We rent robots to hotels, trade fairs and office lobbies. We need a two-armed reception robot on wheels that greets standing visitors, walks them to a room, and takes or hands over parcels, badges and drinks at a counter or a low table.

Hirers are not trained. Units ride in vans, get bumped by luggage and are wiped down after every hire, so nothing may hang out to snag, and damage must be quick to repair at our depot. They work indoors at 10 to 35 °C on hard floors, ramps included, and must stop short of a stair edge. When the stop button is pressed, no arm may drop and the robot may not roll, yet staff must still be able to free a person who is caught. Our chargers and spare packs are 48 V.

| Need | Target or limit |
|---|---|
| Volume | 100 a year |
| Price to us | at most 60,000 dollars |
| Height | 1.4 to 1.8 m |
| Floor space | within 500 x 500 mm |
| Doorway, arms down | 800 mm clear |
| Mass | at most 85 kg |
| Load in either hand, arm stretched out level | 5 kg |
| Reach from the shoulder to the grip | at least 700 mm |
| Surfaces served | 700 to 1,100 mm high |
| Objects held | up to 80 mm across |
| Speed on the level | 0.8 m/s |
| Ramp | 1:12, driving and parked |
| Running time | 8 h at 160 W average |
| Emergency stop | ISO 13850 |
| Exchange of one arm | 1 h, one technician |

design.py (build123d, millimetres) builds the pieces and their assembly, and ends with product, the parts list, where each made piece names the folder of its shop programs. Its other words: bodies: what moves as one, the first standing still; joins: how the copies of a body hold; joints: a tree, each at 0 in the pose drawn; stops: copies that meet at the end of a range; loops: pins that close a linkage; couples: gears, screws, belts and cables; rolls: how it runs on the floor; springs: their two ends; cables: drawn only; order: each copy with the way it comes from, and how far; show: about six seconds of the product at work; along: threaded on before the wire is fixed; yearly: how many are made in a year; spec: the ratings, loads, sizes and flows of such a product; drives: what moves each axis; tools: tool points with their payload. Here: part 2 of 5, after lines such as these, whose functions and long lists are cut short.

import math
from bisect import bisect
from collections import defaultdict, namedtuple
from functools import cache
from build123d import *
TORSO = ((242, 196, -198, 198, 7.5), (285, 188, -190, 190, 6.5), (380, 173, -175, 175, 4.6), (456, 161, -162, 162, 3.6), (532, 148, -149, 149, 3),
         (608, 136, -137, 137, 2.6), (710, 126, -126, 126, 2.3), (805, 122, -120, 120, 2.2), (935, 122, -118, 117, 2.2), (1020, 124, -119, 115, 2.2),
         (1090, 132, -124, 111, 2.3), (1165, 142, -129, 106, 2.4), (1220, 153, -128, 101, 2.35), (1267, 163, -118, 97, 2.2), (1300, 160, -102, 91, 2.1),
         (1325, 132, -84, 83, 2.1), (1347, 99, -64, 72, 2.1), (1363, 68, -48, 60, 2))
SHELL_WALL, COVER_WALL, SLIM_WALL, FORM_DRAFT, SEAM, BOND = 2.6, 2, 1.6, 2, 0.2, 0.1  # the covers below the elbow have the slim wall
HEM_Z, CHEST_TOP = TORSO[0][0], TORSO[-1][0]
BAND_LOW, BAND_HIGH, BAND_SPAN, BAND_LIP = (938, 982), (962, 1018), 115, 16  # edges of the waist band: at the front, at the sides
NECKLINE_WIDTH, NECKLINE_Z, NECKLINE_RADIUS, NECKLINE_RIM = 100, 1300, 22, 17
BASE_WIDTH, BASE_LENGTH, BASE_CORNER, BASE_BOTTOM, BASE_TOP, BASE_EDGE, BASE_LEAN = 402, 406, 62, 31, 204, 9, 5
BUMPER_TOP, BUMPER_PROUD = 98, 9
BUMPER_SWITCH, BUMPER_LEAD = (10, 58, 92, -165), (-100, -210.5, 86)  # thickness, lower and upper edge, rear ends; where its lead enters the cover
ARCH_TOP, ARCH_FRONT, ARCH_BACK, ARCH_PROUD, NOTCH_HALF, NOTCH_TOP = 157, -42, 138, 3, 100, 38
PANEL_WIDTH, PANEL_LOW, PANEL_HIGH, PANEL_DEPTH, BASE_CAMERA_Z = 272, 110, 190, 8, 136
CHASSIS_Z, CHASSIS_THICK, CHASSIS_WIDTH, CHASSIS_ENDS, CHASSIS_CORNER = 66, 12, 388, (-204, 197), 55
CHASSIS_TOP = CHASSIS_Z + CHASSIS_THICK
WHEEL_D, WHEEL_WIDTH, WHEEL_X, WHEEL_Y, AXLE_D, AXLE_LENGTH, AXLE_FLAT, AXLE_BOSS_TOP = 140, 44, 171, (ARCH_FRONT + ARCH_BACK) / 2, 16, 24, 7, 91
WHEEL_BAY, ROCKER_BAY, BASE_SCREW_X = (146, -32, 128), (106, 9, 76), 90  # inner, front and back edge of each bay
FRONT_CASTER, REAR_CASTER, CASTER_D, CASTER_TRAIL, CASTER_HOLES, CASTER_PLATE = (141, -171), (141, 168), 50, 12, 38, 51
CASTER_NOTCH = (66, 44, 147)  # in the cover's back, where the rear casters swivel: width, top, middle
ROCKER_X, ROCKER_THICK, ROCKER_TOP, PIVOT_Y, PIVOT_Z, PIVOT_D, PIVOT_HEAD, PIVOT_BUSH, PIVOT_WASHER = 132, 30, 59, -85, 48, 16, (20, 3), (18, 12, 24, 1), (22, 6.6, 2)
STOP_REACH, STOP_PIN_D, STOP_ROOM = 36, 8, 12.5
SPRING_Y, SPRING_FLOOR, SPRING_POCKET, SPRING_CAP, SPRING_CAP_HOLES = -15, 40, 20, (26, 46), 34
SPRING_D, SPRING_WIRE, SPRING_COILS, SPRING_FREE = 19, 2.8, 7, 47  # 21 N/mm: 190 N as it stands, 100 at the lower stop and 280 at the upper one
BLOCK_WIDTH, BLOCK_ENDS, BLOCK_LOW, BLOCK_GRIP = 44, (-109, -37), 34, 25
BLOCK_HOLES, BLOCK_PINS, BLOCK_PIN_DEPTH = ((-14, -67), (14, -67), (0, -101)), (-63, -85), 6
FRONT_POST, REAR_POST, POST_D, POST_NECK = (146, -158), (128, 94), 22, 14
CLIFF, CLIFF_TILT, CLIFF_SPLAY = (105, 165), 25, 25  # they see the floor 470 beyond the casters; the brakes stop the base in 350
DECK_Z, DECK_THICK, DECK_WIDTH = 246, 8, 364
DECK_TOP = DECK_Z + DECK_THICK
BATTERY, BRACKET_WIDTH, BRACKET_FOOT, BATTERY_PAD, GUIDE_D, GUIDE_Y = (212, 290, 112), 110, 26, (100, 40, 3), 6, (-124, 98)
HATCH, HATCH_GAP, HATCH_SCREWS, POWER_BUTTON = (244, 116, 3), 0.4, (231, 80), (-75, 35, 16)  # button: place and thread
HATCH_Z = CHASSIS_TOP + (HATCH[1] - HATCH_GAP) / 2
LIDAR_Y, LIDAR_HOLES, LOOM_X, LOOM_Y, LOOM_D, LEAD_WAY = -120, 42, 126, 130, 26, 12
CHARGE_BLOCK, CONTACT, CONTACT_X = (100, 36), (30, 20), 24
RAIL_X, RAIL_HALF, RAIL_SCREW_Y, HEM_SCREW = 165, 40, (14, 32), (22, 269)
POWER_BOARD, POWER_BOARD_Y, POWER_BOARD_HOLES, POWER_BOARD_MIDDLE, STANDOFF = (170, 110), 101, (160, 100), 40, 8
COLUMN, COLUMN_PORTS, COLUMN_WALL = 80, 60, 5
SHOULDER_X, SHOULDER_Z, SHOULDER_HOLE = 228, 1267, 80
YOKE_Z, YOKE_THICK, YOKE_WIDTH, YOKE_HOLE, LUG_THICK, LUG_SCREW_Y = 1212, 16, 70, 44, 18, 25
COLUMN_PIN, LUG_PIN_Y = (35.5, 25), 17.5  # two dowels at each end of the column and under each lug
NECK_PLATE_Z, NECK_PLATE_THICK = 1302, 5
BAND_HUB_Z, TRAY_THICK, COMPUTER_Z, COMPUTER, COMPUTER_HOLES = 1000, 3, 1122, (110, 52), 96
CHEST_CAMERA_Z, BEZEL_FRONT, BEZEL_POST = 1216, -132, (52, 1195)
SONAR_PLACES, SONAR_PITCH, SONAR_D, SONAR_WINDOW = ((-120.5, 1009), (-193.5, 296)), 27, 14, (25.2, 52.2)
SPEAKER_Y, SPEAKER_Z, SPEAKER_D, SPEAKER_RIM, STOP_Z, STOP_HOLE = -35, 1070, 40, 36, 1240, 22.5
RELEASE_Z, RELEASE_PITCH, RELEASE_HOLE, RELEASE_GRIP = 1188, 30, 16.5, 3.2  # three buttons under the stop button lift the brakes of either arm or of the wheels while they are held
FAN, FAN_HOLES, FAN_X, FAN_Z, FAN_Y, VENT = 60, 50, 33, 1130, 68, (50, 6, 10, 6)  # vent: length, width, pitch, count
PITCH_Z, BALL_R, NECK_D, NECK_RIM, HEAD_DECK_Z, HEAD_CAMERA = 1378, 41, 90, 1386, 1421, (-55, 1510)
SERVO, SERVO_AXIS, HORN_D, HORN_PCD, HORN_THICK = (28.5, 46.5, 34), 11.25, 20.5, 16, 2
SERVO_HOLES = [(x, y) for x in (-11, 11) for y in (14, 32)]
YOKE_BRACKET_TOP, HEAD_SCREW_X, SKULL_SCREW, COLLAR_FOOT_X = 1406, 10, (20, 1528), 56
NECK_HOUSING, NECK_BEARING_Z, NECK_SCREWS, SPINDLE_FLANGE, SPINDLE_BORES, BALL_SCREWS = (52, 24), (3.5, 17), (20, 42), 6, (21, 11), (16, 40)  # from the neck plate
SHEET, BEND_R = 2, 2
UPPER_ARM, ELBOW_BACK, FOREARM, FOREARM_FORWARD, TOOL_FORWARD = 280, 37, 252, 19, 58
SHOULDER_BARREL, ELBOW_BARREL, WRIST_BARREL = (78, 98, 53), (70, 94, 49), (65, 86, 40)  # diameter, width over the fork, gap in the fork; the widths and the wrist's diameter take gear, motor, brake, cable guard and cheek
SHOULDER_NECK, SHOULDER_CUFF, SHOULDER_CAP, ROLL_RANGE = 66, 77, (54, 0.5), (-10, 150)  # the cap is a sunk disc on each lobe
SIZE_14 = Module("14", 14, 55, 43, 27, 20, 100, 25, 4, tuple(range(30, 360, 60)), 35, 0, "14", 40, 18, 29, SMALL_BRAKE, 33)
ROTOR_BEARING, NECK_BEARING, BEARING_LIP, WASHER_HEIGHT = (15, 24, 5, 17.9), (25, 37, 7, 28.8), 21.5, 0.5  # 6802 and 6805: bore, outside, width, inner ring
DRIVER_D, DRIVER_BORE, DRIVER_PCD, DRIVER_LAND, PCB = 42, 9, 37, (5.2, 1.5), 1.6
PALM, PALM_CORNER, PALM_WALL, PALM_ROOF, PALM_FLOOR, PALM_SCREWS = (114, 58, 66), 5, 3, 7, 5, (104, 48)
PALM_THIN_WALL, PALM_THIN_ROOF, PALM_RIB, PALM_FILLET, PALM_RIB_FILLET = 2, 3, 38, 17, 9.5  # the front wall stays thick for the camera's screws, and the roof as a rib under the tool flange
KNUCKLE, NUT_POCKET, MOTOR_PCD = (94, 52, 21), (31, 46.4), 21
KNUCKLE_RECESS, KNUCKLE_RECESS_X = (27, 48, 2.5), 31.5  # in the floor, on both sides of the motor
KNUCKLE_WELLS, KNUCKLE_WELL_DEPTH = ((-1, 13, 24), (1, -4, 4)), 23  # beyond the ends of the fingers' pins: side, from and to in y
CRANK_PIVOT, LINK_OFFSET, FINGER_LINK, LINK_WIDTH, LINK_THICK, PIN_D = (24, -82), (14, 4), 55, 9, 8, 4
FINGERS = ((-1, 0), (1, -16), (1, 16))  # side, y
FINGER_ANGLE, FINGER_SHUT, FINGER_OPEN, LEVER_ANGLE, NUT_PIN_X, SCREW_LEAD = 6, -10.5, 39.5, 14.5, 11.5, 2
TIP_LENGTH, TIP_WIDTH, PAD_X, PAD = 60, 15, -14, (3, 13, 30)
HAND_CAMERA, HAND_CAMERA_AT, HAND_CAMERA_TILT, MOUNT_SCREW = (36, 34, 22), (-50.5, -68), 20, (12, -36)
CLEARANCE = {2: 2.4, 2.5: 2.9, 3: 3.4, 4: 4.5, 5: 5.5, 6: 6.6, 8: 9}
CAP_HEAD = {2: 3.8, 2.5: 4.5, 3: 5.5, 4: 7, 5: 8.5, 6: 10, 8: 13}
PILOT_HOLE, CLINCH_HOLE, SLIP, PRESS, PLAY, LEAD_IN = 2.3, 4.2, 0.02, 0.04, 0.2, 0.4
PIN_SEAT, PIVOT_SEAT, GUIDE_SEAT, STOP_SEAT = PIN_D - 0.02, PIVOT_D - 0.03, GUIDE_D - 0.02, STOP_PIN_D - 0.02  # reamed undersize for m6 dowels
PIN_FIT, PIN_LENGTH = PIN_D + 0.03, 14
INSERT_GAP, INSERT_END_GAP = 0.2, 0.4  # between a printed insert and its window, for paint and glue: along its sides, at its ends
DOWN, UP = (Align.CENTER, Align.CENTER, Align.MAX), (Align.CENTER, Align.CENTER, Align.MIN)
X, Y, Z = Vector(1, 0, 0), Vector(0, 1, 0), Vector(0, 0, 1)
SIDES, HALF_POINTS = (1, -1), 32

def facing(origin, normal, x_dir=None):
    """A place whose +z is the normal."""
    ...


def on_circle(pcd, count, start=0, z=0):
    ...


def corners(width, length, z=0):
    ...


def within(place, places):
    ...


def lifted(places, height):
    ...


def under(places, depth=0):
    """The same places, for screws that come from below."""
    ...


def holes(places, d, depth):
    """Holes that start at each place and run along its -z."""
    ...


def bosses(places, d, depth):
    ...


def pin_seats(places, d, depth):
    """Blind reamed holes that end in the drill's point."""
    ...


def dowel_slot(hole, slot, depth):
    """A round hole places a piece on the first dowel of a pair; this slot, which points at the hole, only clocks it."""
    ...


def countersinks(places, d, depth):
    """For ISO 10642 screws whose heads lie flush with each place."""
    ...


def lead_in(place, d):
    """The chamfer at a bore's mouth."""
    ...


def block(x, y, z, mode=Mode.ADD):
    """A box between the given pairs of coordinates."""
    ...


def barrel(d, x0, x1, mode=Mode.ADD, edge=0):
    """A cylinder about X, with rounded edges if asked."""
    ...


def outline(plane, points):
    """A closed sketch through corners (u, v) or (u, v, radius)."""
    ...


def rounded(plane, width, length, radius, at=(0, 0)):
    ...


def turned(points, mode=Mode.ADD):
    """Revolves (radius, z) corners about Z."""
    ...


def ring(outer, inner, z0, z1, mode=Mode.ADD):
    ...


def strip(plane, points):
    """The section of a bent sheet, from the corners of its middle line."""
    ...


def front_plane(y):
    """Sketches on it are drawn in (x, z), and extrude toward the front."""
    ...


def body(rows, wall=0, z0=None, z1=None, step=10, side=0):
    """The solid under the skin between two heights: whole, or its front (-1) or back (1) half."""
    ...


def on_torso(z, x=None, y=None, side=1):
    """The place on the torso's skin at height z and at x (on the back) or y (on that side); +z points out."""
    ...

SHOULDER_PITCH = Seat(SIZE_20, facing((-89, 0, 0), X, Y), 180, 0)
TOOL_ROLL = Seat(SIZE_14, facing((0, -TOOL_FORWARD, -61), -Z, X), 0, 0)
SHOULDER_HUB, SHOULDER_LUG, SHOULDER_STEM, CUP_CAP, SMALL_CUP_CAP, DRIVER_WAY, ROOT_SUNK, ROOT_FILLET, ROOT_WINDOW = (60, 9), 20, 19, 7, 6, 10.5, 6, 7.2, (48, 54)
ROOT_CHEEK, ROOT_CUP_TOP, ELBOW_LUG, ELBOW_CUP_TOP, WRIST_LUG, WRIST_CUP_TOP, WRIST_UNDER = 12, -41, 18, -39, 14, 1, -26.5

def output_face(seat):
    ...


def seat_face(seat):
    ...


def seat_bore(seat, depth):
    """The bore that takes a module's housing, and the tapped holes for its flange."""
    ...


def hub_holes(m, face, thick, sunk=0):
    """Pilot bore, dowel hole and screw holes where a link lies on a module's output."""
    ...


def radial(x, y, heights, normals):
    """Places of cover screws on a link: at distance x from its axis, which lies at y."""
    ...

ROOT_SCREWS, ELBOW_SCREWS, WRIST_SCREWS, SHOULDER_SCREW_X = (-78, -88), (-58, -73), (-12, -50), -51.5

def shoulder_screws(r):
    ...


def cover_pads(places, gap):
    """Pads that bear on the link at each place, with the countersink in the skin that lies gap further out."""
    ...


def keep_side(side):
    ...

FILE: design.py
def make_wrist_cover(side):
    (d, width, gap), sleeve, top, under = WRIST_BARREL, 60, WRIST_CUP_TOP + 3.5, WRIST_UNDER - 2.5
    low, half = output_face(TOOL_ROLL).position.Z + 1, gap / 2 - 0.5
    with BuildPart() as cover:
        bosses([Pos(0, -TOOL_FORWARD, top)], sleeve, top - low)
        fillet(cover.edges().sort_by(Axis.Z)[-1], 2)
        barrel(d, -half, half)
        block((-half, half), (-TOOL_FORWARD, 0), (under, top - 0.5))
        holes([Pos(0, -TOOL_FORWARD, top - COVER_WALL)], sleeve - 2 * SLIM_WALL, top - low)
        block((SLIM_WALL - half, half - SLIM_WALL), (-TOOL_FORWARD, 0), (under + SLIM_WALL, top - COVER_WALL), Mode.SUBTRACT)
        barrel(d - 2 * SLIM_WALL, -width, width, Mode.SUBTRACT)
        with Locations(Pos(0, SLIM_WALL - d / 2, top - COVER_WALL) * Rot(45, 0, 0)):  # a chamfer clears the fillet of the link's ring
            Box(2 * (half - SLIM_WALL), 1.2, 1.2, mode=Mode.SUBTRACT)
        keep_side(side)
        cover_pads(radial(SIZE_14.d / 2, -TOOL_FORWARD, WRIST_SCREWS, [X * side]), (2.5, 2.5))
    return cover.part


def make_shoulder_cover():
    """Half of the barrel between the fork's lobes, with a cuff that turns in the chest's opening."""
    (d, width, gap), neck, cuff, wall = SHOULDER_BARREL, SHOULDER_NECK / 2, SHOULDER_CUFF / 2, COVER_WALL
    with BuildPart() as cover:
        revolve(outline(Plane.XY, [(0, 0), (0, neck), (-54.5, neck), (-56.5, cuff), (-82, cuff), (-82, 0)]), Axis.X)
        bosses([facing((0, gap / 2, 0), Y)], d, gap)
        revolve(outline(Plane.XY, [(0, 0), (0, neck - wall), (-56.2, neck - wall), (-56.2, neck - wall + 0.5), (-57.6, cuff - wall), (-83, cuff - wall), (-83, 0)]), Axis.X, mode=Mode.SUBTRACT)
        holes([facing((0, width, 0), Y)], d - 2 * wall, 2 * width)
        holes([facing((0, s * width, 0), Y * s) for s in SIDES], d + 1, width - gap / 2 + 0.5)
        block((-100, 100), (-100, 100), (-100, SEAM / 2), Mode.SUBTRACT)
        cover_pads(shoulder_screws(SHOULDER_HUB[0] / 2)[:1], [neck - SHOULDER_HUB[0] / 2])
    return cover.part


# ---------------------------------------------------------------- gripper

KNUCKLE_TOP = -PALM[2] - PALM_FLOOR
NUT_Z = lambda angle: CRANK_PIVOT[1] + (CRANK_PIVOT[0] - NUT_PIN_X) * math.tan(math.radians(LEVER_ANGLE - angle))
HAND_CAMERA_PLACE = Pos(0, *HAND_CAMERA_AT) * Rot(HAND_CAMERA_TILT, 0, 0)
PALM_FACE = Rot(180, 0, 0)
CROSSHEAD, NUT_D, LEVER_LENGTH, MOUNT_CABLE_Z = (30, 46, 8), 10, 16, -47
MOUNT_SCREWS = [facing((s * MOUNT_SCREW[0], -PALM[1] / 2, MOUNT_SCREW[1]), -Y) for s in SIDES]
PAD_LEAD_X, PAD_LEAD_D = CRANK_PIVOT[0] + LINK_OFFSET[0] / 2, 3  # the leads enter the palm midway between both links' pivots
PAD_LEAD_WAY = ((PAD_X + PAD[0], -33), (LINK_OFFSET[0] / 2, -LINK_WIDTH / 2 - 1.5))  # through the fingertip: from behind the pad to the clevis
LEAD_GROOVE = (42, 1.2, 1.4)  # in the outer link: length, width, depth
SCREW_TOP, SCREW_LENGTH, GRIP_KNOB = 7.8, 45, (8, 8, -3)  # knob: radius, upper and lower end from the screw's end


def make_palm():
    width, depth, height = PALM
    room = (width - 2 * PALM_THIN_WALL, depth - PALM_WALL - PALM_THIN_WALL, PALM_FILLET, (0, (PALM_WALL - PALM_THIN_WALL) / 2))
    plan = rounded(Plane.XY, *room)
    with BuildPart() as palm:
        extrude(rounded(Plane.XY, width, depth, PALM_CORNER), -height)
        extrude(rounded(Plane.XY.offset(-PALM_ROOF), *room), -height, mode=Mode.SUBTRACT)
        with BuildSketch(Plane.XY.offset(-PALM_THIN_ROOF)) as bays:
            add(plan)
            Rectangle(PALM_RIB, depth, mode=Mode.SUBTRACT)
            fillet(bays.vertices().group_by(lambda v: abs(v.X))[0], PALM_RIB_FILLET)
        extrude(amount=PALM_THIN_ROOF - PALM_ROOF, mode=Mode.SUBTRACT)
        hub_holes(SIZE_14, PALM_FACE, PALM_ROOF)
        holes(within(PALM_FACE, corners(*PALM_SCREWS, height)), 3, 9)
        holes(MOUNT_SCREWS, 3, PALM_WALL)
        holes([facing((0, -depth / 2, MOUNT_CABLE_Z), -Y)], 6, PALM_WALL)
    return palm.part


def finger_pins(depth, *spots):
    """(mouth, length) of each finger's pins, which go in from the nearer face of a piece that deep."""
    return [(facing((side * x, math.copysign(depth / 2, y - 1), z), Y * math.copysign(1, y - 1)), 18 if y else 35) for side, y in FINGERS for x, z in spots]


KNUCKLE_PINS = finger_pins(KNUCKLE[1], CRANK_PIVOT, (CRANK_PIVOT[0] + LINK_OFFSET[0], CRANK_PIVOT[1] + LINK_OFFSET[1]))
CROSSHEAD_PINS, PIN_ROOM = finger_pins(CROSSHEAD[1], (NUT_PIN_X, 0)), 1


def pin_holes(pins):
    for mouth, length in pins:
        pin_seats([mouth], PIN_SEAT, length + PIN_ROOM)


def make_knuckle_block():
    """Closes the palm, carries the motor, guides the crosshead and holds the fingers' pins."""
    width, depth, height = KNUCKLE
    under = Plane.XY.offset(KNUCKLE_TOP)
    with BuildPart() as knuckle:
        extrude(rounded(under, width, depth, 6), -height)
        extrude(rounded(under, *NUT_POCKET, 3.2), -height, mode=Mode.SUBTRACT)
        for side, y in FINGERS:
            block((0, side * width), (y - LINK_THICK / 2 - PLAY, y + LINK_THICK / 2 + PLAY), (KNUCKLE_TOP, KNUCKLE_TOP - height), Mode.SUBTRACT)
        extrude(rounded(under, PALM[0], PALM[1], PALM_CORNER), PALM_FLOOR)
        floor, (length, span, sunk) = Plane.XY.offset(-PALM[2]), KNUCKLE_RECESS
        for side, y0, y1 in KNUCKLE_WELLS:
            extrude(rounded(floor, length, span, 3.5, (side * KNUCKLE_RECESS_X, 0)), -sunk, mode=Mode.SUBTRACT)
            extrude(rounded(floor, length, y1 - y0, 3.5, (side * KNUCKLE_RECESS_X, (y0 + y1) / 2)), -KNUCKLE_WELL_DEPTH, mode=Mode.SUBTRACT)
        pin_holes(KNUCKLE_PINS)
        holes([Pos(0, 0, -PALM[2])], 12, PALM_FLOOR)
        holes([Pos(side * PAD_LEAD_X, y, -PALM[2]) for side, y in FINGERS], PAD_LEAD_D, PALM_FLOOR)
        countersinks(within(PALM_FACE, on_circle(MOTOR_PCD, 2, 90, -KNUCKLE_TOP)), 3, PALM_FLOOR)
        holes(corners(*PALM_SCREWS, -PALM[2]), CLEARANCE[3], PALM_FLOOR)
    return knuckle.part


def make_crosshead():
    width, depth, height = CROSSHEAD
    with BuildPart() as head:
        extrude(rounded(Plane.XY, width, depth, 3.5), height / 2, both=True)
        for side, y in FINGERS:
            extrude(rounded(Plane.XY, 20, LINK_THICK + 1, 1.6, (side * 16.5, y)), height, both=True, mode=Mode.SUBTRACT)
        holes([Pos(0, 0, height / 2)], NUT_D, height)
        pin_holes(CROSSHEAD_PINS)
    return head.part


def make_finger_link(driven):
    """Lies flat, from its pivot along -y; the driven one has a forked lever that rides on the crosshead's pin."""
    with BuildPart() as link:
        with BuildSketch() as shape:
            with Locations((0, -FINGER_LINK / 2)):
                SlotCenterToCenter(FINGER_LINK, LINK_WIDTH, rotation=90)
            if driven:
                with Locations(Rot(0, 0, 180 - LEVER_ANGLE)):
                    Rectangle(LEVER_LENGTH, LINK_WIDTH - 1, align=(Align.MIN, Align.CENTER))
                fillet(shape.vertices().sort_by_distance((-LINK_WIDTH / 2, -3, 0))[0], 3.2)
                with Locations(Rot(0, 0, 180 - LEVER_ANGLE) * Pos(LEVER_LENGTH, 0)):
                    SlotOverall(11.5, PIN_D + 0.1, mode=Mode.SUBTRACT)
        extrude(amount=LINK_THICK / 2, both=True)
        holes([Pos(0, y, LINK_THICK / 2) for y in (0, -FINGER_LINK)], PIN_FIT, LINK_THICK)
        if not driven:  # the touch pad's lead lies on the side that faces the driven link
            length, width, depth = LEAD_GROOVE
            extrude(rounded(Plane.YZ.offset(-LINK_WIDTH / 2), length, width, width / 2, (-FINGER_LINK / 2, 0)), depth, mode=Mode.SUBTRACT)
    return link.part


def make_fingertip():
    """Lies flat, from the driven link's pin; a clevis takes both links."""
    (dx, dy), r, face = LINK_OFFSET, LINK_WIDTH / 2 + 0.5, PAD_X + PAD[0]
    with BuildPart() as tip:
        extrude(outline(Plane.XY, [(-r, r - 1, 4), (dx + r + 1, dy + r + 2, 4.5), (dx + r - 1, -9, 8), (3, -34, 20), (face + 6, -TIP_LENGTH, 3), (face, -TIP_LENGTH, 1),
                                   (face, PAD[2] - TIP_LENGTH + 4, 4), (-r, -12, 10)]), TIP_WIDTH / 2, both=True)
        block((-20, 30), (-r - 1, 20), (-LINK_THICK / 2 - PLAY, LINK_THICK / 2 + PLAY), Mode.SUBTRACT)
        holes([Pos(0, 0, TIP_WIDTH / 2), Pos(dx, dy, TIP_WIDTH / 2)], PIN_SEAT, TIP_WIDTH)
        (x0, y0), (x1, y1) = PAD_LEAD_WAY
        way = Vector(x1 - x0, y1 - y0, 0)
        holes([facing((x1, y1, 0), way) * Pos(0, 0, 2)], 2, way.length + 5)
    return tip.part


def hand_camera_screws(z):
    return within(HAND_CAMERA_PLACE, [Pos(s * 10, -8, z) for s in SIDES])


def make_hand_camera_mount():
    width, depth, _ = HAND_CAMERA
    wall = -PALM[1] / 2
    low, nose, brow = ((HAND_CAMERA_PLACE * Pos(0, y, z)).position for y, z in ((depth / 2, 0), (-depth / 2, 0), (-depth / 2, 4)))
    with BuildPart() as mount:
        extrude(outline(Plane.YZ, [(wall, MOUNT_SCREW[1] + 6), (wall - 4, MOUNT_SCREW[1] + 6), (wall - 4, MOUNT_SCREW[1] - 6), (brow.Y, brow.Z), (nose.Y, nose.Z), (low.Y, low.Z), (wall, low.Z)]), width / 2, both=True)
        holes(within(Pos(0, -4, 0), MOUNT_SCREWS), CLEARANCE[3], 4)
        holes(hand_camera_screws(4), CLEARANCE[3], 4)
        holes(hand_camera_screws(24), 6, 20)
        block((-3, 3), (wall, wall - 9), (MOUNT_CABLE_Z + 3, low.Z - 8), Mode.SUBTRACT)  # the camera's lead
    return mount.part


def make_gripper_motor():
    with BuildPart() as motor:
        ring(28, 6.2, 0, 38)
        bosses([Pos(0, 0, 40)], 24, 32)
        ring(11.9, 6.2, -2, 0)
        holes(within(PALM_FACE, on_circle(MOTOR_PCD, 2, 90)), 3, 7)
    return motor.part


def make_lead_screw():
    with BuildPart() as screw:
        bosses([Pos(0, 0, SCREW_TOP)], 6, SCREW_LENGTH)
    return screw.part


def make_grip_knob():
    """On the end of the lead screw, between the fingers: it opens the gripper by hand."""
    r, top, low = GRIP_KNOB
    with BuildPart() as knob:
        turned([(0, low), (r - 1, low), (r, low + 1), (r, top - 1), (r - 1, top), (3 + SLIP, top), (3 + SLIP, 0), (0, 0)])
        holes(on_circle(2 * r + 1, 10, 0, top + 1), 2, top - low + 2)
    return knob.part


def make_lead_nut():
    with BuildPart() as nut:
        ring(NUT_D + PRESS, 6.1, -CROSSHEAD[2] / 2, CROSSHEAD[2] / 2)
        ring(NUT_D + 2.5, 6.1, -CROSSHEAD[2] / 2 - 2, -CROSSHEAD[2] / 2)  # the flange takes the grip's force
    return nut.part


# ---------------------------------------------------------------- base

BASE_SLOPE = BASE_LEAN / (BASE_TOP - BASE_BOTTOM)


def base_wall(normal, z, along=0):
    """The place on the base cover's leaning wall that faces that way."""
    half = (BASE_WIDTH if normal.X else BASE_LENGTH) / 2 - BASE_SLOPE * (z - BASE_BOTTOM)
    return facing(normal * half + Z.cross(normal) * along + Z * z, normal + Z * BASE_SLOPE, Z.cross(normal))


PANEL_PLACE = base_wall(-Y, (PANEL_LOW + PANEL_HIGH) / 2)
HATCH_PLACE, LOOM_PLACES = base_wall(Y, HATCH_Z), [Pos(s * LOOM_X, LOOM_Y) for s in SIDES]
BASE_SCREWS = [base_wall(Y, CHASSIS_Z + CHASSIS_THICK / 2, s * BASE_SCREW_X) for s in SIDES]
BRACKET_SCREWS = corners(BRACKET_WIDTH - 30, BATTERY[1] + 2 * BRACKET_FOOT - 14, CHASSIS_TOP)
BASE_CAMERA, CHEST_CAMERA, CAMERA_HOLES = (90, 23, 25), (124, 28, 26), 45
BASE_CAMERA_PLACE = Pos(0, BASE_CAMERA_Z - (PANEL_LOW + PANEL_HIGH) / 2, -PANEL_DEPTH)


def post_places(z):
    return [Pos(s * x, y, z) for s in SIDES for x, y in (FRONT_POST, REAR_POST)]


def battery_driver_ways(z):
    """A long driver reaches the screws of the battery's rear bracket through the deck and the base cover.."""
    return within(Pos(0, 0, z - CHASSIS_TOP), BRACKET_SCREWS[::2])


def base_plan(z, wall, forward=0, less=0):
    inset = BASE_SLOPE * (z - BASE_BOTTOM) + wall
    return rounded(Plane.XY.offset(z), BASE_WIDTH - 2 * inset - less, BASE_LENGTH - 2 * inset - less, BASE_CORNER - inset, (0, -forward))

def base_body(wall, low):
    """The base cover's solid form, a wall's thickness under its skin: tub, bumper and wheel arches."""
    knee = BUMPER_TOP - wall * 0.4
    with BuildPart() as tub:
        loft([base_plan(low, wall), base_plan(BASE_TOP - wall, wall)])
        fillet(tub.edges().group_by(Axis.Z)[-1], BASE_EDGE - wall)
        loft([base_plan(low, wall, BUMPER_PROUD + 0.5, 1), base_plan(knee, wall, BUMPER_PROUD + 0.5, 1), base_plan(knee + BUMPER_PROUD + 2, wall, 0, 3)], ruled=True)
        for side in SIDES:
            face, length, tall = Plane(base_wall(X * side, BASE_BOTTOM, side * WHEEL_Y)), ARCH_BACK - ARCH_FRONT - wall / 2, 2 * (ARCH_TOP - BASE_BOTTOM) - wall / 2
            loft([rounded(face.offset(-1 - wall), length + 16, tall + 16, 30), rounded(face.offset(ARCH_PROUD - wall), length, tall, 22)])
        block((-300, 300), (-300, 300), (low - 200, low + 1), Mode.SUBTRACT)
    return tub.part


def wheel_notch():
    return rounded(Plane.YZ, 2 * NOTCH_HALF, 2 * NOTCH_TOP, 5)


def caster_notches():
    width, top, x = CASTER_NOTCH
    return [rounded(front_plane(BASE_LENGTH / 2 + 5), width, 2 * top, 5, (s * x, 0)) for s in SIDES]


def panel_window():
    return rounded(front_plane(-BASE_LENGTH / 2 + 12), PANEL_WIDTH, PANEL_HIGH - PANEL_LOW, 6, (0, (PANEL_LOW + PANEL_HIGH) / 2))


def hatch_window():
    return rounded(front_plane(BASE_LENGTH / 2 + 5), *HATCH[:2], 6, (0, HATCH_Z))


def make_base_cover():
    with BuildPart() as cover:
        add(base_body(0, BASE_BOTTOM - 1))
        add(base_body(SHELL_WALL, BASE_BOTTOM - 3), mode=Mode.SUBTRACT)
        extrude(wheel_notch(), BASE_WIDTH, both=True, mode=Mode.SUBTRACT)
        extrude(Sketch() + caster_notches(), 40, dir=-Y, mode=Mode.SUBTRACT)
        extrude(panel_window(), 20, mode=Mode.SUBTRACT)
        extrude(hatch_window(), 20, mode=Mode.SUBTRACT)
        holes(post_places(BASE_TOP), POST_NECK + 1, 5)
        holes(battery_driver_ways(BASE_TOP), DRIVER_WAY, 5)
        holes(within(Pos(0, 0, BASE_TOP), LOOM_PLACES), LOOM_D + 2, 5)
        holes(BASE_SCREWS, CLEARANCE[4], 5)
        holes([facing(BUMPER_LEAD, -Y) * Pos(0, 0, 1)], 4, 6)
    return cover.part


def make_bumper_switch():
    """A pressure-sensitive strip, bonded round the bumper's front."""
    thick, low, high, end = BUMPER_SWITCH
    with BuildPart() as strip_switch:
        loft([base_plan(z, -thick, BUMPER_PROUD + 0.5, 1) for z in (low, high)])
        loft([base_plan(z, -BOND, BUMPER_PROUD + 0.5, 1) for z in (low - 1, high + 1)], mode=Mode.SUBTRACT)
        block((-300, 300), (end, 300), (low - 10, high + 10), Mode.SUBTRACT)
    return strip_switch.part


def camera_socket(place, size, wall=2.5):
    """Takes a camera from the front; two screws hold it from behind."""
    width, height, depth = size
    extrude(rounded(Plane(place), width + 2 * PLAY, height + 2 * PLAY, height / 2 + PLAY), -depth, mode=Mode.SUBTRACT)
    holes([place * Pos(s * CAMERA_HOLES / 2, 0, -depth) for s in SIDES], CLEARANCE[3], 4)
    holes([place * Pos(0, 0, -depth)], 12, 4)


def make_base_panel():
    """It leans in its window, and so takes a little more room above and below."""
    width, height, (camera_w, camera_h, camera_d) = PANEL_WIDTH - 2 * INSERT_END_GAP, PANEL_HIGH - PANEL_LOW - 2 * (INSERT_GAP + BOND), BASE_CAMERA
    with BuildPart() as panel:
        extrude(rounded(Plane.XY, width, height, 6), -3)
        loft([rounded(Plane.XY.offset(-3), width, height, 6), rounded(Plane.XY.offset(-PANEL_DEPTH - 2.5), width - 10, height - 8, 6)])
        loft([rounded(Plane.XY, width - 4, height - 4, 5), rounded(Plane.XY.offset(-PANEL_DEPTH), width - 20, height - 14, 5)], mode=Mode.SUBTRACT)
        extrude(rounded(Plane(BASE_CAMERA_PLACE), camera_w + 5, camera_h + 5, camera_h / 2 + 2.5), -camera_d - 3)
        camera_socket(BASE_CAMERA_PLACE, BASE_CAMERA)
    return panel.part


def make_depth_camera(size):
    width, height, depth = size
    with BuildPart() as camera:
        extrude(rounded(Plane.XY, width, height, height / 2), -depth)
        holes([Pos(x * width, 0, 0) for x in (-0.33, -0.1, 0.15, 0.33)], 9, 0.6)  # lenses
        holes([facing((s * CAMERA_HOLES / 2, 0, -depth), -Z) for s in SIDES], 3, 7)
    return camera.part


def make_hatch():
    """The battery slides out behind it."""
    width, height, thick = HATCH
    with BuildPart() as hatch:
        extrude(rounded(Plane.XY, width - 2 * HATCH_GAP, height - 2 * HATCH_GAP, 6), -thick)
        extrude(rounded(Plane.XY, *CHARGE_BLOCK, 6), -thick, mode=Mode.SUBTRACT)
        holes(corners(*HATCH_SCREWS), CLEARANCE[3], thick)
        holes([Pos(*POWER_BUTTON[:2])], POWER_BUTTON[2] + 0.4, thick)
    return hatch.part


def make_hatch_cleat():
    """Bonded behind the base cover, beside the hatch."""
    inner, edge, back, reach = BATTERY[0] / 2 + 3, HATCH[0] / 2 + HATCH_GAP, -HATCH[2] - 11, HATCH_SCREWS[1] / 2 + 10
    with BuildPart() as cleat:
        block((inner, edge + 14), (-reach, reach), (back, -HATCH[2]))
        block((edge, edge + 14), (-reach, reach), (back, -SHELL_WALL - BOND))
        holes(corners(*HATCH_SCREWS)[:2], PILOT_HOLE, -back)
    return cleat.part


def make_power_button():
    r = POWER_BUTTON[2] / 2
    with BuildPart() as button:
        turned([(0, 1.2), (r - 2, 1.2), (r - 2, 1.5), (r, 1.5), (r + 1.5, 0), (r, 0), (r, -18), (r - 1, -18), (r - 1, -30), (0, -30)])
    return button.part


def make_power_button_nut():
    with BuildPart() as nut:
        extrude(outline(Plane.XY, [tuple(p.position)[:2] for p in on_circle(22, 6)]), -3)
        holes([Pos()], POWER_BUTTON[2], 3)
    return nut.part


def make_grommet(hole, wall, inner_lip):
    """From the face of the wall that it lines."""
    with BuildPart() as grommet:
        ring(hole + PRESS, hole - 4, -wall, 0)
        ring(hole + 4, hole - 4, 0, 2)
        if inner_lip:
            ring(hole + 1.5, hole - 4, -wall - 2, -wall)
    return grommet.part


def make_charge_block():
    with BuildPart() as holder:
        extrude(rounded(Plane.XY, CHARGE_BLOCK[0] - 2 * INSERT_END_GAP, CHARGE_BLOCK[1] - 2 * BOND - 0.1, 6), -3)
        extrude(rounded(Plane.XY.offset(-3), CHARGE_BLOCK[0] - 4, CHARGE_BLOCK[1] - 4, 5), -7)
        for side in SIDES:
            extrude(rounded(Plane.XY, CONTACT[0] + 2 * BOND, CONTACT[1] + 2 * BOND, 3, (side * CONTACT_X, 0)), -1, mode=Mode.SUBTRACT)
        holes([Pos(s * CONTACT_X, 0) for s in SIDES], 5, 10)
    return holder.part


def make_charge_contact():
    with BuildPart() as contact:
        extrude(rounded(Plane.XY, *CONTACT, 3), 1.5)
    return contact.part


CASTERS = {(end, s): Pos(s * x, y, CHASSIS_Z) for end, (x, y) in (("front", FRONT_CASTER), ("rear", REAR_CASTER)) for s in SIDES}
BATTERY_GUIDES = [Pos(s * (BATTERY[0] + GUIDE_D + 1) / 2, y, CHASSIS_TOP) for s in SIDES for y in GUIDE_Y]
BLOCK_X = ROCKER_X - ROCKER_THICK / 2 - PIVOT_BUSH[3] - BLOCK_WIDTH / 2
ROCKER_SWING = round(2 * math.degrees(math.asin((STOP_ROOM - STOP_PIN_D) / 4 / STOP_REACH)), 1)


def block_screws(x, z):
    return [Pos(x + dx, y, z) for dx, y in BLOCK_HOLES]


def block_pins(x, z):
    return [Pos(x, y, z) for y in BLOCK_PINS]


def across(x, y, z=PIVOT_Z):
    return facing((x, y, z), X)


def caster_screws():
    return [c * p for c in CASTERS.values() for p in corners(CASTER_HOLES, CASTER_HOLES, CHASSIS_THICK)]


def spring_seat(side, z):
    return Pos(side * ROCKER_X, SPRING_Y, z)


def spring_cap_screws(place):
    return within(place, on_circle(SPRING_CAP_HOLES, 2, 90))


def make_chassis():
    half, (nose, tail), (wheel, front, back), (bay, bay_front, bay_back) = CHASSIS_WIDTH / 2, CHASSIS_ENDS, WHEEL_BAY, ROCKER_BAY
    tab, seats = BASE_SCREWS[0].position.Y - SHELL_WALL - 0.15, [spring_seat(s, CHASSIS_TOP) for s in SIDES]
    side = [(half, nose, CHASSIS_CORNER), (half, front, 4), (wheel, front, 4), (wheel, bay_front, 6), (bay, bay_front, 6), (bay, bay_back, 6), (wheel, bay_back, 6), (wheel, back, 4), (half, back, 4),
            (half, tail, CHASSIS_CORNER), (BASE_SCREW_X + 20, tail, 6), (BASE_SCREW_X + 10, tab, 6)]
    with BuildPart() as chassis:
        extrude(outline(Plane.XY.offset(CHASSIS_Z), side + [(-x, *rest) for x, *rest in side[::-1]]), CHASSIS_THICK)
        countersinks(under(post_places(CHASSIS_Z)), 8, CHASSIS_THICK)
        holes(caster_screws() + BRACKET_SCREWS + [p for seat in seats for p in spring_cap_screws(seat)], 5, CHASSIS_THICK)
        holes(seats, SPRING_POCKET + 1, CHASSIS_THICK)
        holes([p for s in SIDES for p in block_screws(s * BLOCK_X, CHASSIS_TOP)], 6, CHASSIS_THICK)
        holes([p for s in SIDES for p in block_pins(s * BLOCK_X, CHASSIS_TOP)], PIN_SEAT, CHASSIS_THICK)
        holes(BATTERY_GUIDES, GUIDE_SEAT, CHASSIS_THICK)
        holes(BASE_SCREWS, 4, SHELL_WALL + 12)
    return chassis.part


def make_spring_cap():
    """Closes the spring's hole in the chassis; its two screws give the spring its preload."""
    with BuildPart() as cap:
        extrude(rounded(Plane.XY, *SPRING_CAP, 8), SHEET)
        holes(spring_cap_screws(Pos(0, 0, SHEET)), CLEARANCE[5], SHEET)
    return cap.part


def make_wheel_spring():
    with BuildPart() as spring:
        ring(SPRING_D, SPRING_D - 2 * SPRING_WIRE, 0, CHASSIS_TOP - SPRING_FLOOR)
    return spring.part


def post_section():
    shoulder, top, r, neck = BASE_TOP - SHELL_WALL - CHASSIS_TOP, DECK_Z - CHASSIS_TOP, POST_D / 2, POST_NECK / 2
    return [(0, 0), (r - 0.5, 0), (r, 0.5), (r, shoulder - 0.5), (r - 0.5, shoulder), (neck, shoulder), (neck, top - 0.5), (neck - 0.5, top), (0, top)]


def make_post():
    with BuildPart() as post:
        turned(post_section())
        holes([Rot(180, 0, 0), Pos(0, 0, DECK_Z - CHASSIS_TOP)], 8, 16)
    return post.part


def make_pivot_block():
    """Hangs under the chassis by three screws: with it the whole bogie drops out of the base."""
    half, (front, back), (pin_hole, pin_slot) = BLOCK_WIDTH / 2, BLOCK_ENDS, block_pins(0, CHASSIS_Z)
    with BuildPart() as bearer:
        extrude(outline(Plane.YZ, [(front, BLOCK_LOW), (back, BLOCK_LOW, 10), (back, CHASSIS_Z - 9, 6), (back - 18, CHASSIS_Z), (front, CHASSIS_Z)]), half, both=True)
        holes([across(half, PIVOT_Y)], PIVOT_BUSH[0], BLOCK_WIDTH)
        holes([across(half, PIVOT_Y + STOP_REACH)], STOP_ROOM, BLOCK_WIDTH)
        for s in SIDES:
            lead_in(facing((s * half, PIVOT_Y, PIVOT_Z), X * s), PIVOT_BUSH[0])
        holes(block_screws(0, CHASSIS_Z), CLEARANCE[6], BLOCK_GRIP)
        holes(block_screws(0, CHASSIS_Z - BLOCK_GRIP), CAP_HEAD[6] + 0.5, CHASSIS_Z)
        pin_seats([pin_hole], PIN_FIT, BLOCK_PIN_DEPTH)
        dowel_slot(pin_hole, pin_slot, BLOCK_PIN_DEPTH)
    return bearer.part


def make_rocker():
    """The same on both sides: it runs back under the chassis, past the spring's pocket, and rises in the bay to the wheel's axle."""
    half, nose, eye = ROCKER_THICK / 2, PIVOT_Y - 15, PIVOT_Z + 14
    with BuildPart() as rocker:
        extrude(outline(Plane.YZ, [(nose, BLOCK_LOW, 12), (WHEEL_Y - 24, BLOCK_LOW, 30), (WHEEL_Y + 18, 58, 14), (WHEEL_Y + 14, AXLE_BOSS_TOP, 6), (WHEEL_Y - 14, AXLE_BOSS_TOP, 6), (WHEEL_Y - 28, ROCKER_TOP, 10),
                                   (PIVOT_Y + 30, ROCKER_TOP, 20), (PIVOT_Y + 10, eye, 20), (nose, eye, 12)]), half, both=True)
        holes([across(half, PIVOT_Y)], PIVOT_SEAT, ROCKER_THICK)
        holes([facing((s * half, PIVOT_Y, PIVOT_Z), X * s) for s in SIDES], PIVOT_HEAD[0] + 1, PIVOT_HEAD[1])
        holes([across(half, PIVOT_Y + STOP_REACH)], STOP_SEAT, ROCKER_THICK)
        holes([across(half, WHEEL_Y, WHEEL_D / 2)], AXLE_D + SLIP, ROCKER_THICK)
        holes([Pos(0, WHEEL_Y, AXLE_BOSS_TOP)], 8, AXLE_BOSS_TOP - WHEEL_D / 2)
        holes([Pos(0, SPRING_Y, ROCKER_TOP)], SPRING_POCKET, ROCKER_TOP - SPRING_FLOOR)
    return rocker.part


PIVOT_LENGTH = ROCKER_THICK - PIVOT_HEAD[1] + BLOCK_WIDTH + 2 * PIVOT_BUSH[3]


def pivot_pin_section():
    r, (head_d, head) = PIVOT_D / 2, PIVOT_HEAD
    return [(0, 0), (r - 0.6, 0), (r, 0.6), (r, PIVOT_LENGTH), (head_d / 2, PIVOT_LENGTH), (head_d / 2, PIVOT_LENGTH + head - 0.5), (head_d / 2 - 0.5, PIVOT_LENGTH + head), (0, PIVOT_LENGTH + head)]


def make_pivot_pin():
    with BuildPart() as pin:
        turned(pivot_pin_section())
        holes([Rot(180, 0, 0)], 6, 17)
    return pin.part


def make_pivot_bush():
    """From the face of the block that it is pressed into."""
    d, length, flange_d, flange = PIVOT_BUSH
    with BuildPart() as bush:
        ring(d + PRESS, PIVOT_D + 2 * SLIP, flange - length, 0)
        ring(flange_d, PIVOT_D + 2 * SLIP, 0, flange - 0.05)
    return bush.part


HUB_INSIDE = WHEEL_WIDTH / 2 - 7


def make_hub_stator():
    """From the wheel's middle plane, with brake and driver; the axle points to -z and has a flat."""
    shoulder = ROCKER_X + ROCKER_THICK / 2 - WHEEL_X
    with BuildPart() as stator:
        turned([(0, HUB_INSIDE), (50, HUB_INSIDE), (50, -HUB_INSIDE), (12, -HUB_INSIDE), (12, shoulder), (AXLE_D / 2, shoulder), (AXLE_D / 2, shoulder - AXLE_LENGTH + 0.5),
                (AXLE_D / 2 - 0.5, shoulder - AXLE_LENGTH), (3.5, shoulder - AXLE_LENGTH), (3.5, 0), (0, 0)])
        block((AXLE_FLAT, AXLE_D), (-AXLE_D, AXLE_D), (shoulder - 4, shoulder - 2 * AXLE_LENGTH), Mode.SUBTRACT)
    return stator.part


def make_hub_rotor():
    half, inside = WHEEL_WIDTH / 2, HUB_INSIDE + 0.1
    with BuildPart() as rotor:
        turned([(0, half), (40, half), (58, half - 3), (58, 3 - half), (40, -half), (12.05, -half), (12.05, -inside), (50.5, -inside), (50.5, inside), (0, inside)])
    return rotor.part


def make_tyre():
    half = WHEEL_WIDTH / 2
    with BuildPart() as tyre:
        turned([(58, -half), (WHEEL_D / 2, -half, 7), (WHEEL_D / 2, half, 7), (58, half)])
    return tyre.part


def make_caster_plate():
    with BuildPart() as plate:
        extrude(rounded(Plane.XY, CASTER_PLATE, CASTER_PLATE, 6), -2.5)
        turned([(0, -2.5), (15, -2.5), (15, -8), (5, -8), (5, -11.1), (8, -11.1), (8, -13), (0, -13)])
        holes(corners(CASTER_HOLES, CASTER_HOLES), CLEARANCE[5], 2.5)
    return plate.part


CASTER_AXLE = facing((0, CASTER_TRAIL, CASTER_D / 2 - CHASSIS_Z), X)


def make_caster_fork():
    z = CASTER_AXLE.position.Z
    with BuildPart() as fork:
        extrude(outline(Plane.YZ, [(-14, -8.05), (14, -8.05), (CASTER_TRAIL + 9, z - 7, 7), (CASTER_TRAIL - 6, z - 7, 5), (-14, -18, 5)]), 14, both=True)
        block((-11.5, 11.5), (-50, 50), (-11, -70), Mode.SUBTRACT)
        holes([Pos(0, 0, -8)], 10.1, 4)
        bosses([CASTER_AXLE * Pos(0, 0, 15)], 6, 30)
    return fork.part


def make_caster_wheel():
    with BuildPart() as wheel:
        turned([(3.05, -11.3), (7, -11.3), (7, -10), (CASTER_D / 2, -10, 4), (CASTER_D / 2, 10, 4), (7, 10), (7, 11.3), (3.05, 11.3)])
    return wheel.part


def make_battery():
    with BuildPart() as pack:
        extrude(rounded(Plane.XY, BATTERY[0], BATTERY[1], 10), BATTERY[2])
    return pack.part


def battery_bracket_line():
    side, top, foot = BATTERY[1] / 2 + SHEET / 2 + BEND_R, BATTERY[2] + SHEET / 2 + 0.5, SHEET / 2
    return [(side - 30, top), (side, top), (side, foot), (side + BRACKET_FOOT, foot)]


def make_battery_bracket():
    """Hooks over one end of the battery; its foam pad is squeezed by a third."""
    with BuildPart() as bracket:
        extrude(strip(Plane.YZ, battery_bracket_line()), BRACKET_WIDTH / 2, both=True)
        holes(within(Pos(0, 0, SHEET - CHASSIS_TOP), BRACKET_SCREWS[::2]), CLEARANCE[5], SHEET)
    return bracket.part


# Bought units that are screwed down by two lugs: length, width, height
Unit = namedtuple("Unit", "size places")
CONTACTOR = Unit((44, 40, 58), [Pos(s * 105, -22, DECK_TOP) * Rot(0, 0, 90) for s in SIDES])
CONVERTER = Unit((74, 74, 32), [Pos(s * 62, -106, DECK_TOP) for s in SIDES])
RESISTOR = Unit((66, 30, 22), [Pos(105, 62, DECK_TOP) * Rot(0, 0, 90)])
INERTIAL = Unit((36, 30, 14), [Pos(-105, 62, DECK_TOP) * Rot(0, 0, 90)])
NETWORK = Unit((70, 44, 20), [facing((COLUMN / 2, 0, 1115), X, Z)])
BUFFER = Unit((130, 58, 34), [facing((COLUMN / 2, 0, 450), X, Z)])
UNIT_LUG = 3


def unit_screws(unit, z=0):
    return [Pos(s * (unit.size[0] / 2 + 6), 0, z) for s in SIDES]


def make_unit(unit, fins=0):
    length, width, height = unit.size
    with BuildPart() as box:
        extrude(rounded(Plane.XY, length, width, 4), height)
        extrude(rounded(Plane.XY, length + 24, 16, 4), UNIT_LUG)
        holes(unit_screws(unit, UNIT_LUG), CLEARANCE[4], UNIT_LUG)
        for k in range(fins):
            y = (k - (fins - 1) / 2) * width / (fins + 1)
            block((-length, length), (y - 1.5, y + 1.5), (height - 6, height), Mode.SUBTRACT)
    return box.part


CLIFF_PLACES = [Pos(i * CLIFF[0], j * CLIFF[1], DECK_Z) * Rot(0, 0, i * (90 + j * (90 - CLIFF_SPLAY))) for i in SIDES for j in SIDES]
CLIFF_HOLES = [Pos(s * 13, 0) for s in SIDES]


def make_cliff_sensor():
    """Hangs under the deck, above the lidar's beam, and looks out and down along -y."""
    face = Pos(0, -6, -8) * Rot(90 + CLIFF_TILT, 0, 0)
    with BuildPart() as sensor:
        extrude(rounded(Plane.XY, 18, 18, 2), -14)
        extrude(rounded(Plane(face), 30, 30, 1), 10, mode=Mode.SUBTRACT)
        extrude(rounded(Plane.XY, 34, 12, 3), -2)
        holes([face * Pos(s * 3.5, -1) for s in SIDES], 5, 0.6)
        holes(CLIFF_HOLES, CLEARANCE[3], 2)
    return sensor.part


def make_lidar():
    with BuildPart() as lidar:
        extrude(rounded(Plane.XY, 56, 56, 8), -17)
        turned([(0, -17), (25, -17), (24, -39, 3), (0, -39)])
        holes(corners(LIDAR_HOLES, LIDAR_HOLES), 3, 10)
    return lidar.part


def rail_screws(side, z):
    """Both lie behind the skirt's seam, where a driver reaches them."""
    return [Pos(side * RAIL_X, y, z) for y in RAIL_SCREW_Y]


def column_pins(z):
    return [Pos(s * COLUMN_PIN[0], s * COLUMN_PIN[1], z) for s in SIDES]


def board_holes(z):
    return corners(*POWER_BOARD_HOLES, z) + on_circle(POWER_BOARD_MIDDLE, 2, 90, z)


def board_posts(z):
    return within(Pos(0, POWER_BOARD_Y), board_holes(z))


def lead_ways():
    return [Pos(0, LIDAR_Y, DECK_TOP), *lifted(CLIFF_PLACES, DECK_THICK)]


def make_deck():
    """A round hole places the column; a slot that points at this hole clocks it."""
    pin_hole, pin_slot = column_pins(DECK_TOP)
    with BuildPart() as deck:
        extrude(rounded(Plane.XY.offset(DECK_Z), DECK_WIDTH, DECK_WIDTH + 14, 58), DECK_THICK)
        holes(post_places(DECK_TOP) + corners(COLUMN_PORTS, COLUMN_PORTS, DECK_TOP), CLEARANCE[8], DECK_THICK)
        holes([pin_hole], PIN_FIT, DECK_THICK)
        dowel_slot(pin_hole, pin_slot, DECK_THICK)
        holes(battery_driver_ways(DECK_TOP), DRIVER_WAY, DECK_THICK)
        holes(within(Pos(0, 0, DECK_TOP), LOOM_PLACES), LOOM_D + 2 * BOND, DECK_THICK)
        holes(lead_ways(), LEAD_WAY, DECK_THICK)
        countersinks(within(Pos(0, LIDAR_Y), corners(LIDAR_HOLES, LIDAR_HOLES, DECK_TOP)), 3, DECK_THICK)
        holes([u * p for unit in (CONTACTOR, CONVERTER, RESISTOR, INERTIAL) for u in unit.places for p in unit_screws(unit)], 4, DECK_THICK)
        holes([p for s in SIDES for p in rail_screws(s, DECK_TOP)], 4, DECK_THICK)
        holes(board_posts(DECK_TOP) + lifted([c * p for c in CLIFF_PLACES for p in CLIFF_HOLES], DECK_THICK), 3, DECK_THICK)
    return deck.part


def make_loom_sleeve():
    """Leads the loom across the lidar's gap, in the shadow of a rear post."""
    r, low = LOOM_D / 2, BASE_TOP - DECK_TOP - 4
    with BuildPart() as sleeve:
        turned([(r - 2, low), (r, low), (r, 0), (r + 3, 0), (r + 3, 2), (r - 1, 2), (r - 2, 1)])
    return sleeve.part


def make_power_board():
    with BuildPart() as board:
        extrude(rounded(Plane.XY, *POWER_BOARD, 3), PCB)
        holes(board_holes(PCB), 3.2, PCB)
    return board.part


# ---------------------------------------------------------------- column and yoke

COLUMN_LENGTH, COLUMN_WINDOW = YOKE_Z - DECK_TOP, (30, 300)
COLUMN_WINDOW_PLACE = facing((0, COLUMN / 2, COLUMN_WINDOW[1]), Y)
HOOP_Z, HOOP_HEIGHT, HOOP_ARM = 913, 12, 5
HOOP_SCREWS = [facing((s * COLUMN / 2, 15, HOOP_Z), X * s) for s in SIDES]
# The cables in the column: place and diameter
RISERS = {"left arm": (6, 10, 5), "right arm": (-6, -10, 5), "computer": (-6, -2, 3.5), "bus": (-3, 14, 2.5), "stop": (1.9, 18, 2), "stop return": (4.1, 18, 2), "neck": (6, 2, 2.5),
          "camera": (0, -8, 3), "lidar": (0, -16, 3), "brakes": (-9.5, 7, 3)}
BAND_SCREWS = [facing((s * 15, -COLUMN / 2, BAND_HUB_Z), -Y) for s in SIDES]
TRAY_SCREWS = [facing((s * 15, -COLUMN / 2, z), -Y) for s in SIDES for z in (1052, 1192)]
FAN_BRACKET_SCREWS = [facing((s * 15, COLUMN / 2, FAN_Z - 62), Y) for s in SIDES]


def column_section():
    half, inner = COLUMN / 2, COLUMN / 2 - COLUMN_WALL
    boss = COLUMN_PORTS / 2 - 8
    with BuildSketch() as section:
        RectangleRounded(COLUMN, COLUMN, 6)
        quarter = [(inner, boss, 2), (boss, boss, 8), (boss, inner, 2)]
        add(outline(Plane.XY, [(*tuple(Vector(u, v).rotate(Axis.Z, 90 * k))[:2], r) for k in range(4) for u, v, r in quarter]), mode=Mode.SUBTRACT)
        with Locations(*corners(COLUMN_PORTS, COLUMN_PORTS)):
            Circle(3.4, mode=Mode.SUBTRACT)
    return section.sketch


def make_column():
    with BuildPart() as column:
        extrude(Pos(0, 0, DECK_TOP) * column_section(), COLUMN_LENGTH)
        holes(corners(COLUMN_PORTS, COLUMN_PORTS, YOKE_Z) + within(Rot(180, 0, 0), corners(COLUMN_PORTS, COLUMN_PORTS, -DECK_TOP)), 8, 22)
        pin_seats(column_pins(YOKE_Z) + under(column_pins(DECK_TOP)), PIN_SEAT, PIN_LENGTH / 2 + PIN_ROOM)
        holes([COLUMN_WINDOW_PLACE], COLUMN_WINDOW[0], COLUMN_WALL)
        holes(HOOP_SCREWS + BAND_SCREWS + TRAY_SCREWS + FAN_BRACKET_SCREWS + within(NETWORK.places[0], unit_screws(NETWORK)) + within(BUFFER.places[0], unit_screws(BUFFER)), 4, COLUMN_WALL)
    return column.part


SHOULDER_AT = {1: Pos(SHOULDER_X, 0, SHOULDER_Z), -1: Pos(-SHOULDER_X, 0, SHOULDER_Z) * Rot(0, 180, 0)}
LUG_FACE = SHOULDER_X + seat_face(SHOULDER_PITCH).position.X
LUG_X = LUG_FACE - LUG_THICK / 2


def yoke_pins(z):
    """Hole and slot for the column's dowels, and for each lug's."""
    return [column_pins(z), *([Pos(side * LUG_X, s * LUG_PIN_Y, z) for s in SIDES] for side in SIDES)]


def make_yoke():
    top, half, end = YOKE_Z + YOKE_THICK, COLUMN / 2, YOKE_WIDTH / 2
    side = [(half + 10, -half, 20), (half + 40, -end, 20), (LUG_FACE, -end, 3), (LUG_FACE, end, 3), (half + 40, end, 20), (half + 10, half, 20)]
    with BuildPart() as yoke:
        extrude(outline(Plane.XY.offset(YOKE_Z), side + [(-x, *rest) for x, *rest in side[::-1]]), YOKE_THICK)
        holes([Pos(0, 0, top)], YOKE_HOLE, YOKE_THICK)
        holes(corners(COLUMN_PORTS, COLUMN_PORTS, top), CLEARANCE[8], YOKE_THICK)
        holes(corners(2 * LUG_X, 2 * LUG_SCREW_Y, top), CLEARANCE[6], YOKE_THICK)
        for pin_hole, pin_slot in yoke_pins(top):
            holes([pin_hole], PIN_FIT, YOKE_THICK)
            dowel_slot(pin_hole, pin_slot, YOKE_THICK)
    return yoke.part


def make_loom_gland():
    """A slit rubber insert in the yoke, from which the cables hang in the column."""
    with BuildPart() as gland:
        bosses([Pos()], YOKE_HOLE + PRESS, 8)
        for x, y, d in RISERS.values():
            holes([Pos(x, y)], d + BOND, 8)
    return gland.part


LUG_PINS = [facing((LUG_X - SHOULDER_X, s * LUG_PIN_Y, YOKE_Z + YOKE_THICK - SHOULDER_Z), -Z) for s in SIDES]


def make_shoulder_lug():
    face, low, top = seat_face(SHOULDER_PITCH).position.X, YOKE_Z + YOKE_THICK - SHOULDER_Z, NECK_PLATE_Z - SHOULDER_Z
    with BuildPart() as lug:
        extrude(rounded(Plane.YZ.offset(face), YOKE_WIDTH + 2, top - low, 2, (0, (top + low) / 2)), -LUG_THICK)
        seat_bore(SHOULDER_PITCH, LUG_THICK)
        holes([facing((face - LUG_THICK / 2, s * LUG_SCREW_Y, low), -Z) for s in SIDES], 6, 12)
        pin_seats(LUG_PINS, PIN_SEAT, PIN_LENGTH / 2 + PIN_ROOM)
        holes([Pos(face - LUG_THICK / 2, s * LUG_SCREW_Y, top) for s in SIDES], 4, 8)
    return lug.part


NECK_PLATE_TOP = NECK_PLATE_Z + NECK_PLATE_THICK
YAW_SERVO = Pos(0, 0, NECK_PLATE_Z) * Rot(0, 0, 90)
PITCH_SERVO = facing((SERVO[2] / 2, 0, PITCH_Z), X, -Y)
COLLAR_FEET = [Pos(s * COLLAR_FOOT_X, 0, NECK_PLATE_TOP) for s in SIDES]

def make_neck_plate():
    with BuildPart() as plate:
        extrude(rounded(Plane.XY.offset(NECK_PLATE_Z), 2 * LUG_FACE - 2, 2 * LUG_SCREW_Y + 14, 5), NECK_PLATE_THICK)
        holes([Pos(0, 0, NECK_PLATE_TOP)], NECK_BEARING[0] + 2, NECK_PLATE_THICK)
        holes([YAW_SERVO * Pos(x, y, NECK_PLATE_THICK) for x, y in SERVO_HOLES], CLEARANCE[2.5], NECK_PLATE_THICK)
        holes(corners(2 * LUG_X, 2 * LUG_SCREW_Y, NECK_PLATE_TOP), CLEARANCE[4], NECK_PLATE_THICK)
        holes(COLLAR_FEET + corners(*NECK_SCREWS, NECK_PLATE_TOP), CLEARANCE[3], NECK_PLATE_THICK)
    return plate.part


TRAY_FACE = facing((0, -COLUMN / 2 - TRAY_THICK, COMPUTER_Z), -Y, X)
BEZEL_SCREWS = [facing((s * BEZEL_POST[0], -COLUMN / 2, BEZEL_POST[1]), Y) for s in SIDES]


def make_computer_tray():
    with BuildPart() as tray:
        extrude(rounded(Plane(TRAY_FACE), 124, 164, 6), -TRAY_THICK)
        holes(within(TRAY_FACE, corners(COMPUTER_HOLES, COMPUTER_HOLES)) + within(Pos(0, -TRAY_THICK), TRAY_SCREWS), CLEARANCE[4], TRAY_THICK)
        holes(BEZEL_SCREWS, CLEARANCE[3], TRAY_THICK)
    return tray.part


def make_computer():
    """Its fan blows through the shroud onto the fins, and the air leaves at both their ends: 3 litres a second keep it 30 K over the chest's air."""
    (side, height), (count, pitch, gap, depth) = COMPUTER, (23, 4, 2.8, 16)
    with BuildPart() as computer:
        extrude(rounded(Plane.XY, side, side, 8), height)
        with Locations((0, 0, height - 1.5)), GridLocations(pitch, 0, count, 1):
            Box(gap, side, depth, align=DOWN, mode=Mode.SUBTRACT)
        holes([Pos(0, 0, height)], FAN - 3, 3)
        bosses(lifted(FAN_SCREWS, height), 7, depth + 2)
        holes(lifted(FAN_SCREWS, height), 3, 8)
        holes(within(Rot(180, 0, 0), corners(COMPUTER_HOLES, COMPUTER_HOLES)), 4, 9)
    return computer.part


FAN_PLACES = [facing((s * FAN_X, FAN_Y, FAN_Z), Y, X) for s in SIDES]
FAN_SCREWS, FAN_THICK, FAN_BRACKET_WIDTH = corners(FAN_HOLES, FAN_HOLES)[::3], 15, 134
SINK_FAN = TRAY_FACE * Pos(0, 0, COMPUTER[1])


def fan_bracket_line():
    foot, face, step = COLUMN / 2 + SHEET / 2, FAN_Y - SHEET / 2, FAN_Z - 44
    return [(foot, step - 28), (foot, step), (face, step), (face, FAN_Z + 35)]


def make_fan_bracket():
    with BuildPart() as bracket:
        extrude(strip(Plane.YZ, fan_bracket_line()), FAN_BRACKET_WIDTH / 2, both=True)
        holes(FAN_PLACES, FAN - 4, SHEET)
        holes([f * p for f in FAN_PLACES for p in FAN_SCREWS], CLINCH_HOLE, SHEET)
        holes(within(Pos(0, SHEET), FAN_BRACKET_SCREWS), CLEARANCE[4], SHEET)
    return bracket.part


def make_fan():
    with BuildPart() as fan:
        extrude(rounded(Plane.XY, FAN, FAN, 4), FAN_THICK)
        ring(FAN - 3, 26, 0, FAN_THICK, Mode.SUBTRACT)
        with Locations((0, 0, FAN_THICK / 2)), PolarLocations(20.7, 7):
            Box(17, 12, 1.2, rotation=(35, 0, 0))
        holes(corners(FAN_HOLES, FAN_HOLES, FAN_THICK), CLEARANCE[3], FAN_THICK)
    return fan.part


# ---------------------------------------------------------------- skirt, waist band and chest

LIP_OUT, LIP_IN, LIP_SCREW_X = SHELL_WALL + BOND, 2 * SHELL_WALL, 60
HEM_SCREWS = [on_torso(HEM_SCREW[1], y=HEM_SCREW[0], side=s) for s in SIDES]
SKIRT_SCREWS = [on_torso(BAND_LOW[1] - 9, x=s * LIP_SCREW_X) for s in SIDES]
CHEST_SCREWS = [on_torso(BAND_HIGH[1] + 9, x=s * LIP_SCREW_X) for s in SIDES]
NAPE_SCREWS = [on_torso(1330, x=s * 30) for s in SIDES]
SPEAKERS = [on_torso(SPEAKER_Z, y=SPEAKER_Y, side=s) for s in SIDES]
STOP_PLACE, RELEASE_PLACES = on_torso(STOP_Z, x=0), [on_torso(RELEASE_Z, x=k * RELEASE_PITCH) for k in (1, 0, -1)]
SONARS = [facing((0, y, z), -Y, X) for y, z in SONAR_PLACES]
BEZEL_PLACE, BEZEL_WINDOW = facing((0, BEZEL_FRONT, CHEST_CAMERA_Z), -Y, X), (138.2, 42.2)


def torso(wall, z0, z1):
    return body(TORSO, wall, z0, z1, 8)


def torso_shell(side, z0, z1, step):
    with BuildPart() as shell:
        add(body(TORSO, 0, z0, z1, step, side))
        block((-300, 300), (-side, side * SEAM), (0, 2000), Mode.SUBTRACT)
        add(body(TORSO, SHELL_WALL, z0 - 1, z1 + 1, step, side), mode=Mode.SUBTRACT)
        block((-300, 300), (-300, 300), (HEM_Z, CHEST_TOP), Mode.INTERSECT)
    return shell.part


def band_edge(heights, to, shift=0):
    """Seen from the front: all between an edge of the waist band, which dips in the middle, and the height 'to'."""
    low, high = heights[0] + shift, heights[1] + shift
    knee = (0.84 * BAND_SPAN, low + 0.84 * (high - low))
    with BuildSketch(Plane.XZ) as region:
        with BuildLine():
            dip = TangentArc((0, low), knee, tangent=(1, 0))
            TangentArc(knee, (BAND_SPAN, high), tangent=dip % 1)
            Polyline((BAND_SPAN, high), (250, high), (250, to), (0, to))
            mirror(about=Plane.YZ)
        make_face()
    return region.sketch


def cut_at_band(heights, to, shift):
    extrude(band_edge(heights, to, shift), 250, dir=-Y, mode=Mode.SUBTRACT)
    block((-250, 250), (0, 250), (heights[1] + shift, to), Mode.SUBTRACT)


def sonar_window(place):
    return rounded(front_plane(-60), *SONAR_WINDOW, SONAR_WINDOW[0] / 2, (0, place.position.Z))


def neckline(grow=0, top=CHEST_TOP + 12):
    half, low, flare = NECKLINE_WIDTH / 2 + grow, NECKLINE_Z - grow, (top - NECKLINE_Z) / 7.5
    return outline(front_plane(-8), [(-half, low, NECKLINE_RADIUS + grow / 2), (half, low, NECKLINE_RADIUS + grow / 2), (half + flare, top), (-half - flare, top)])
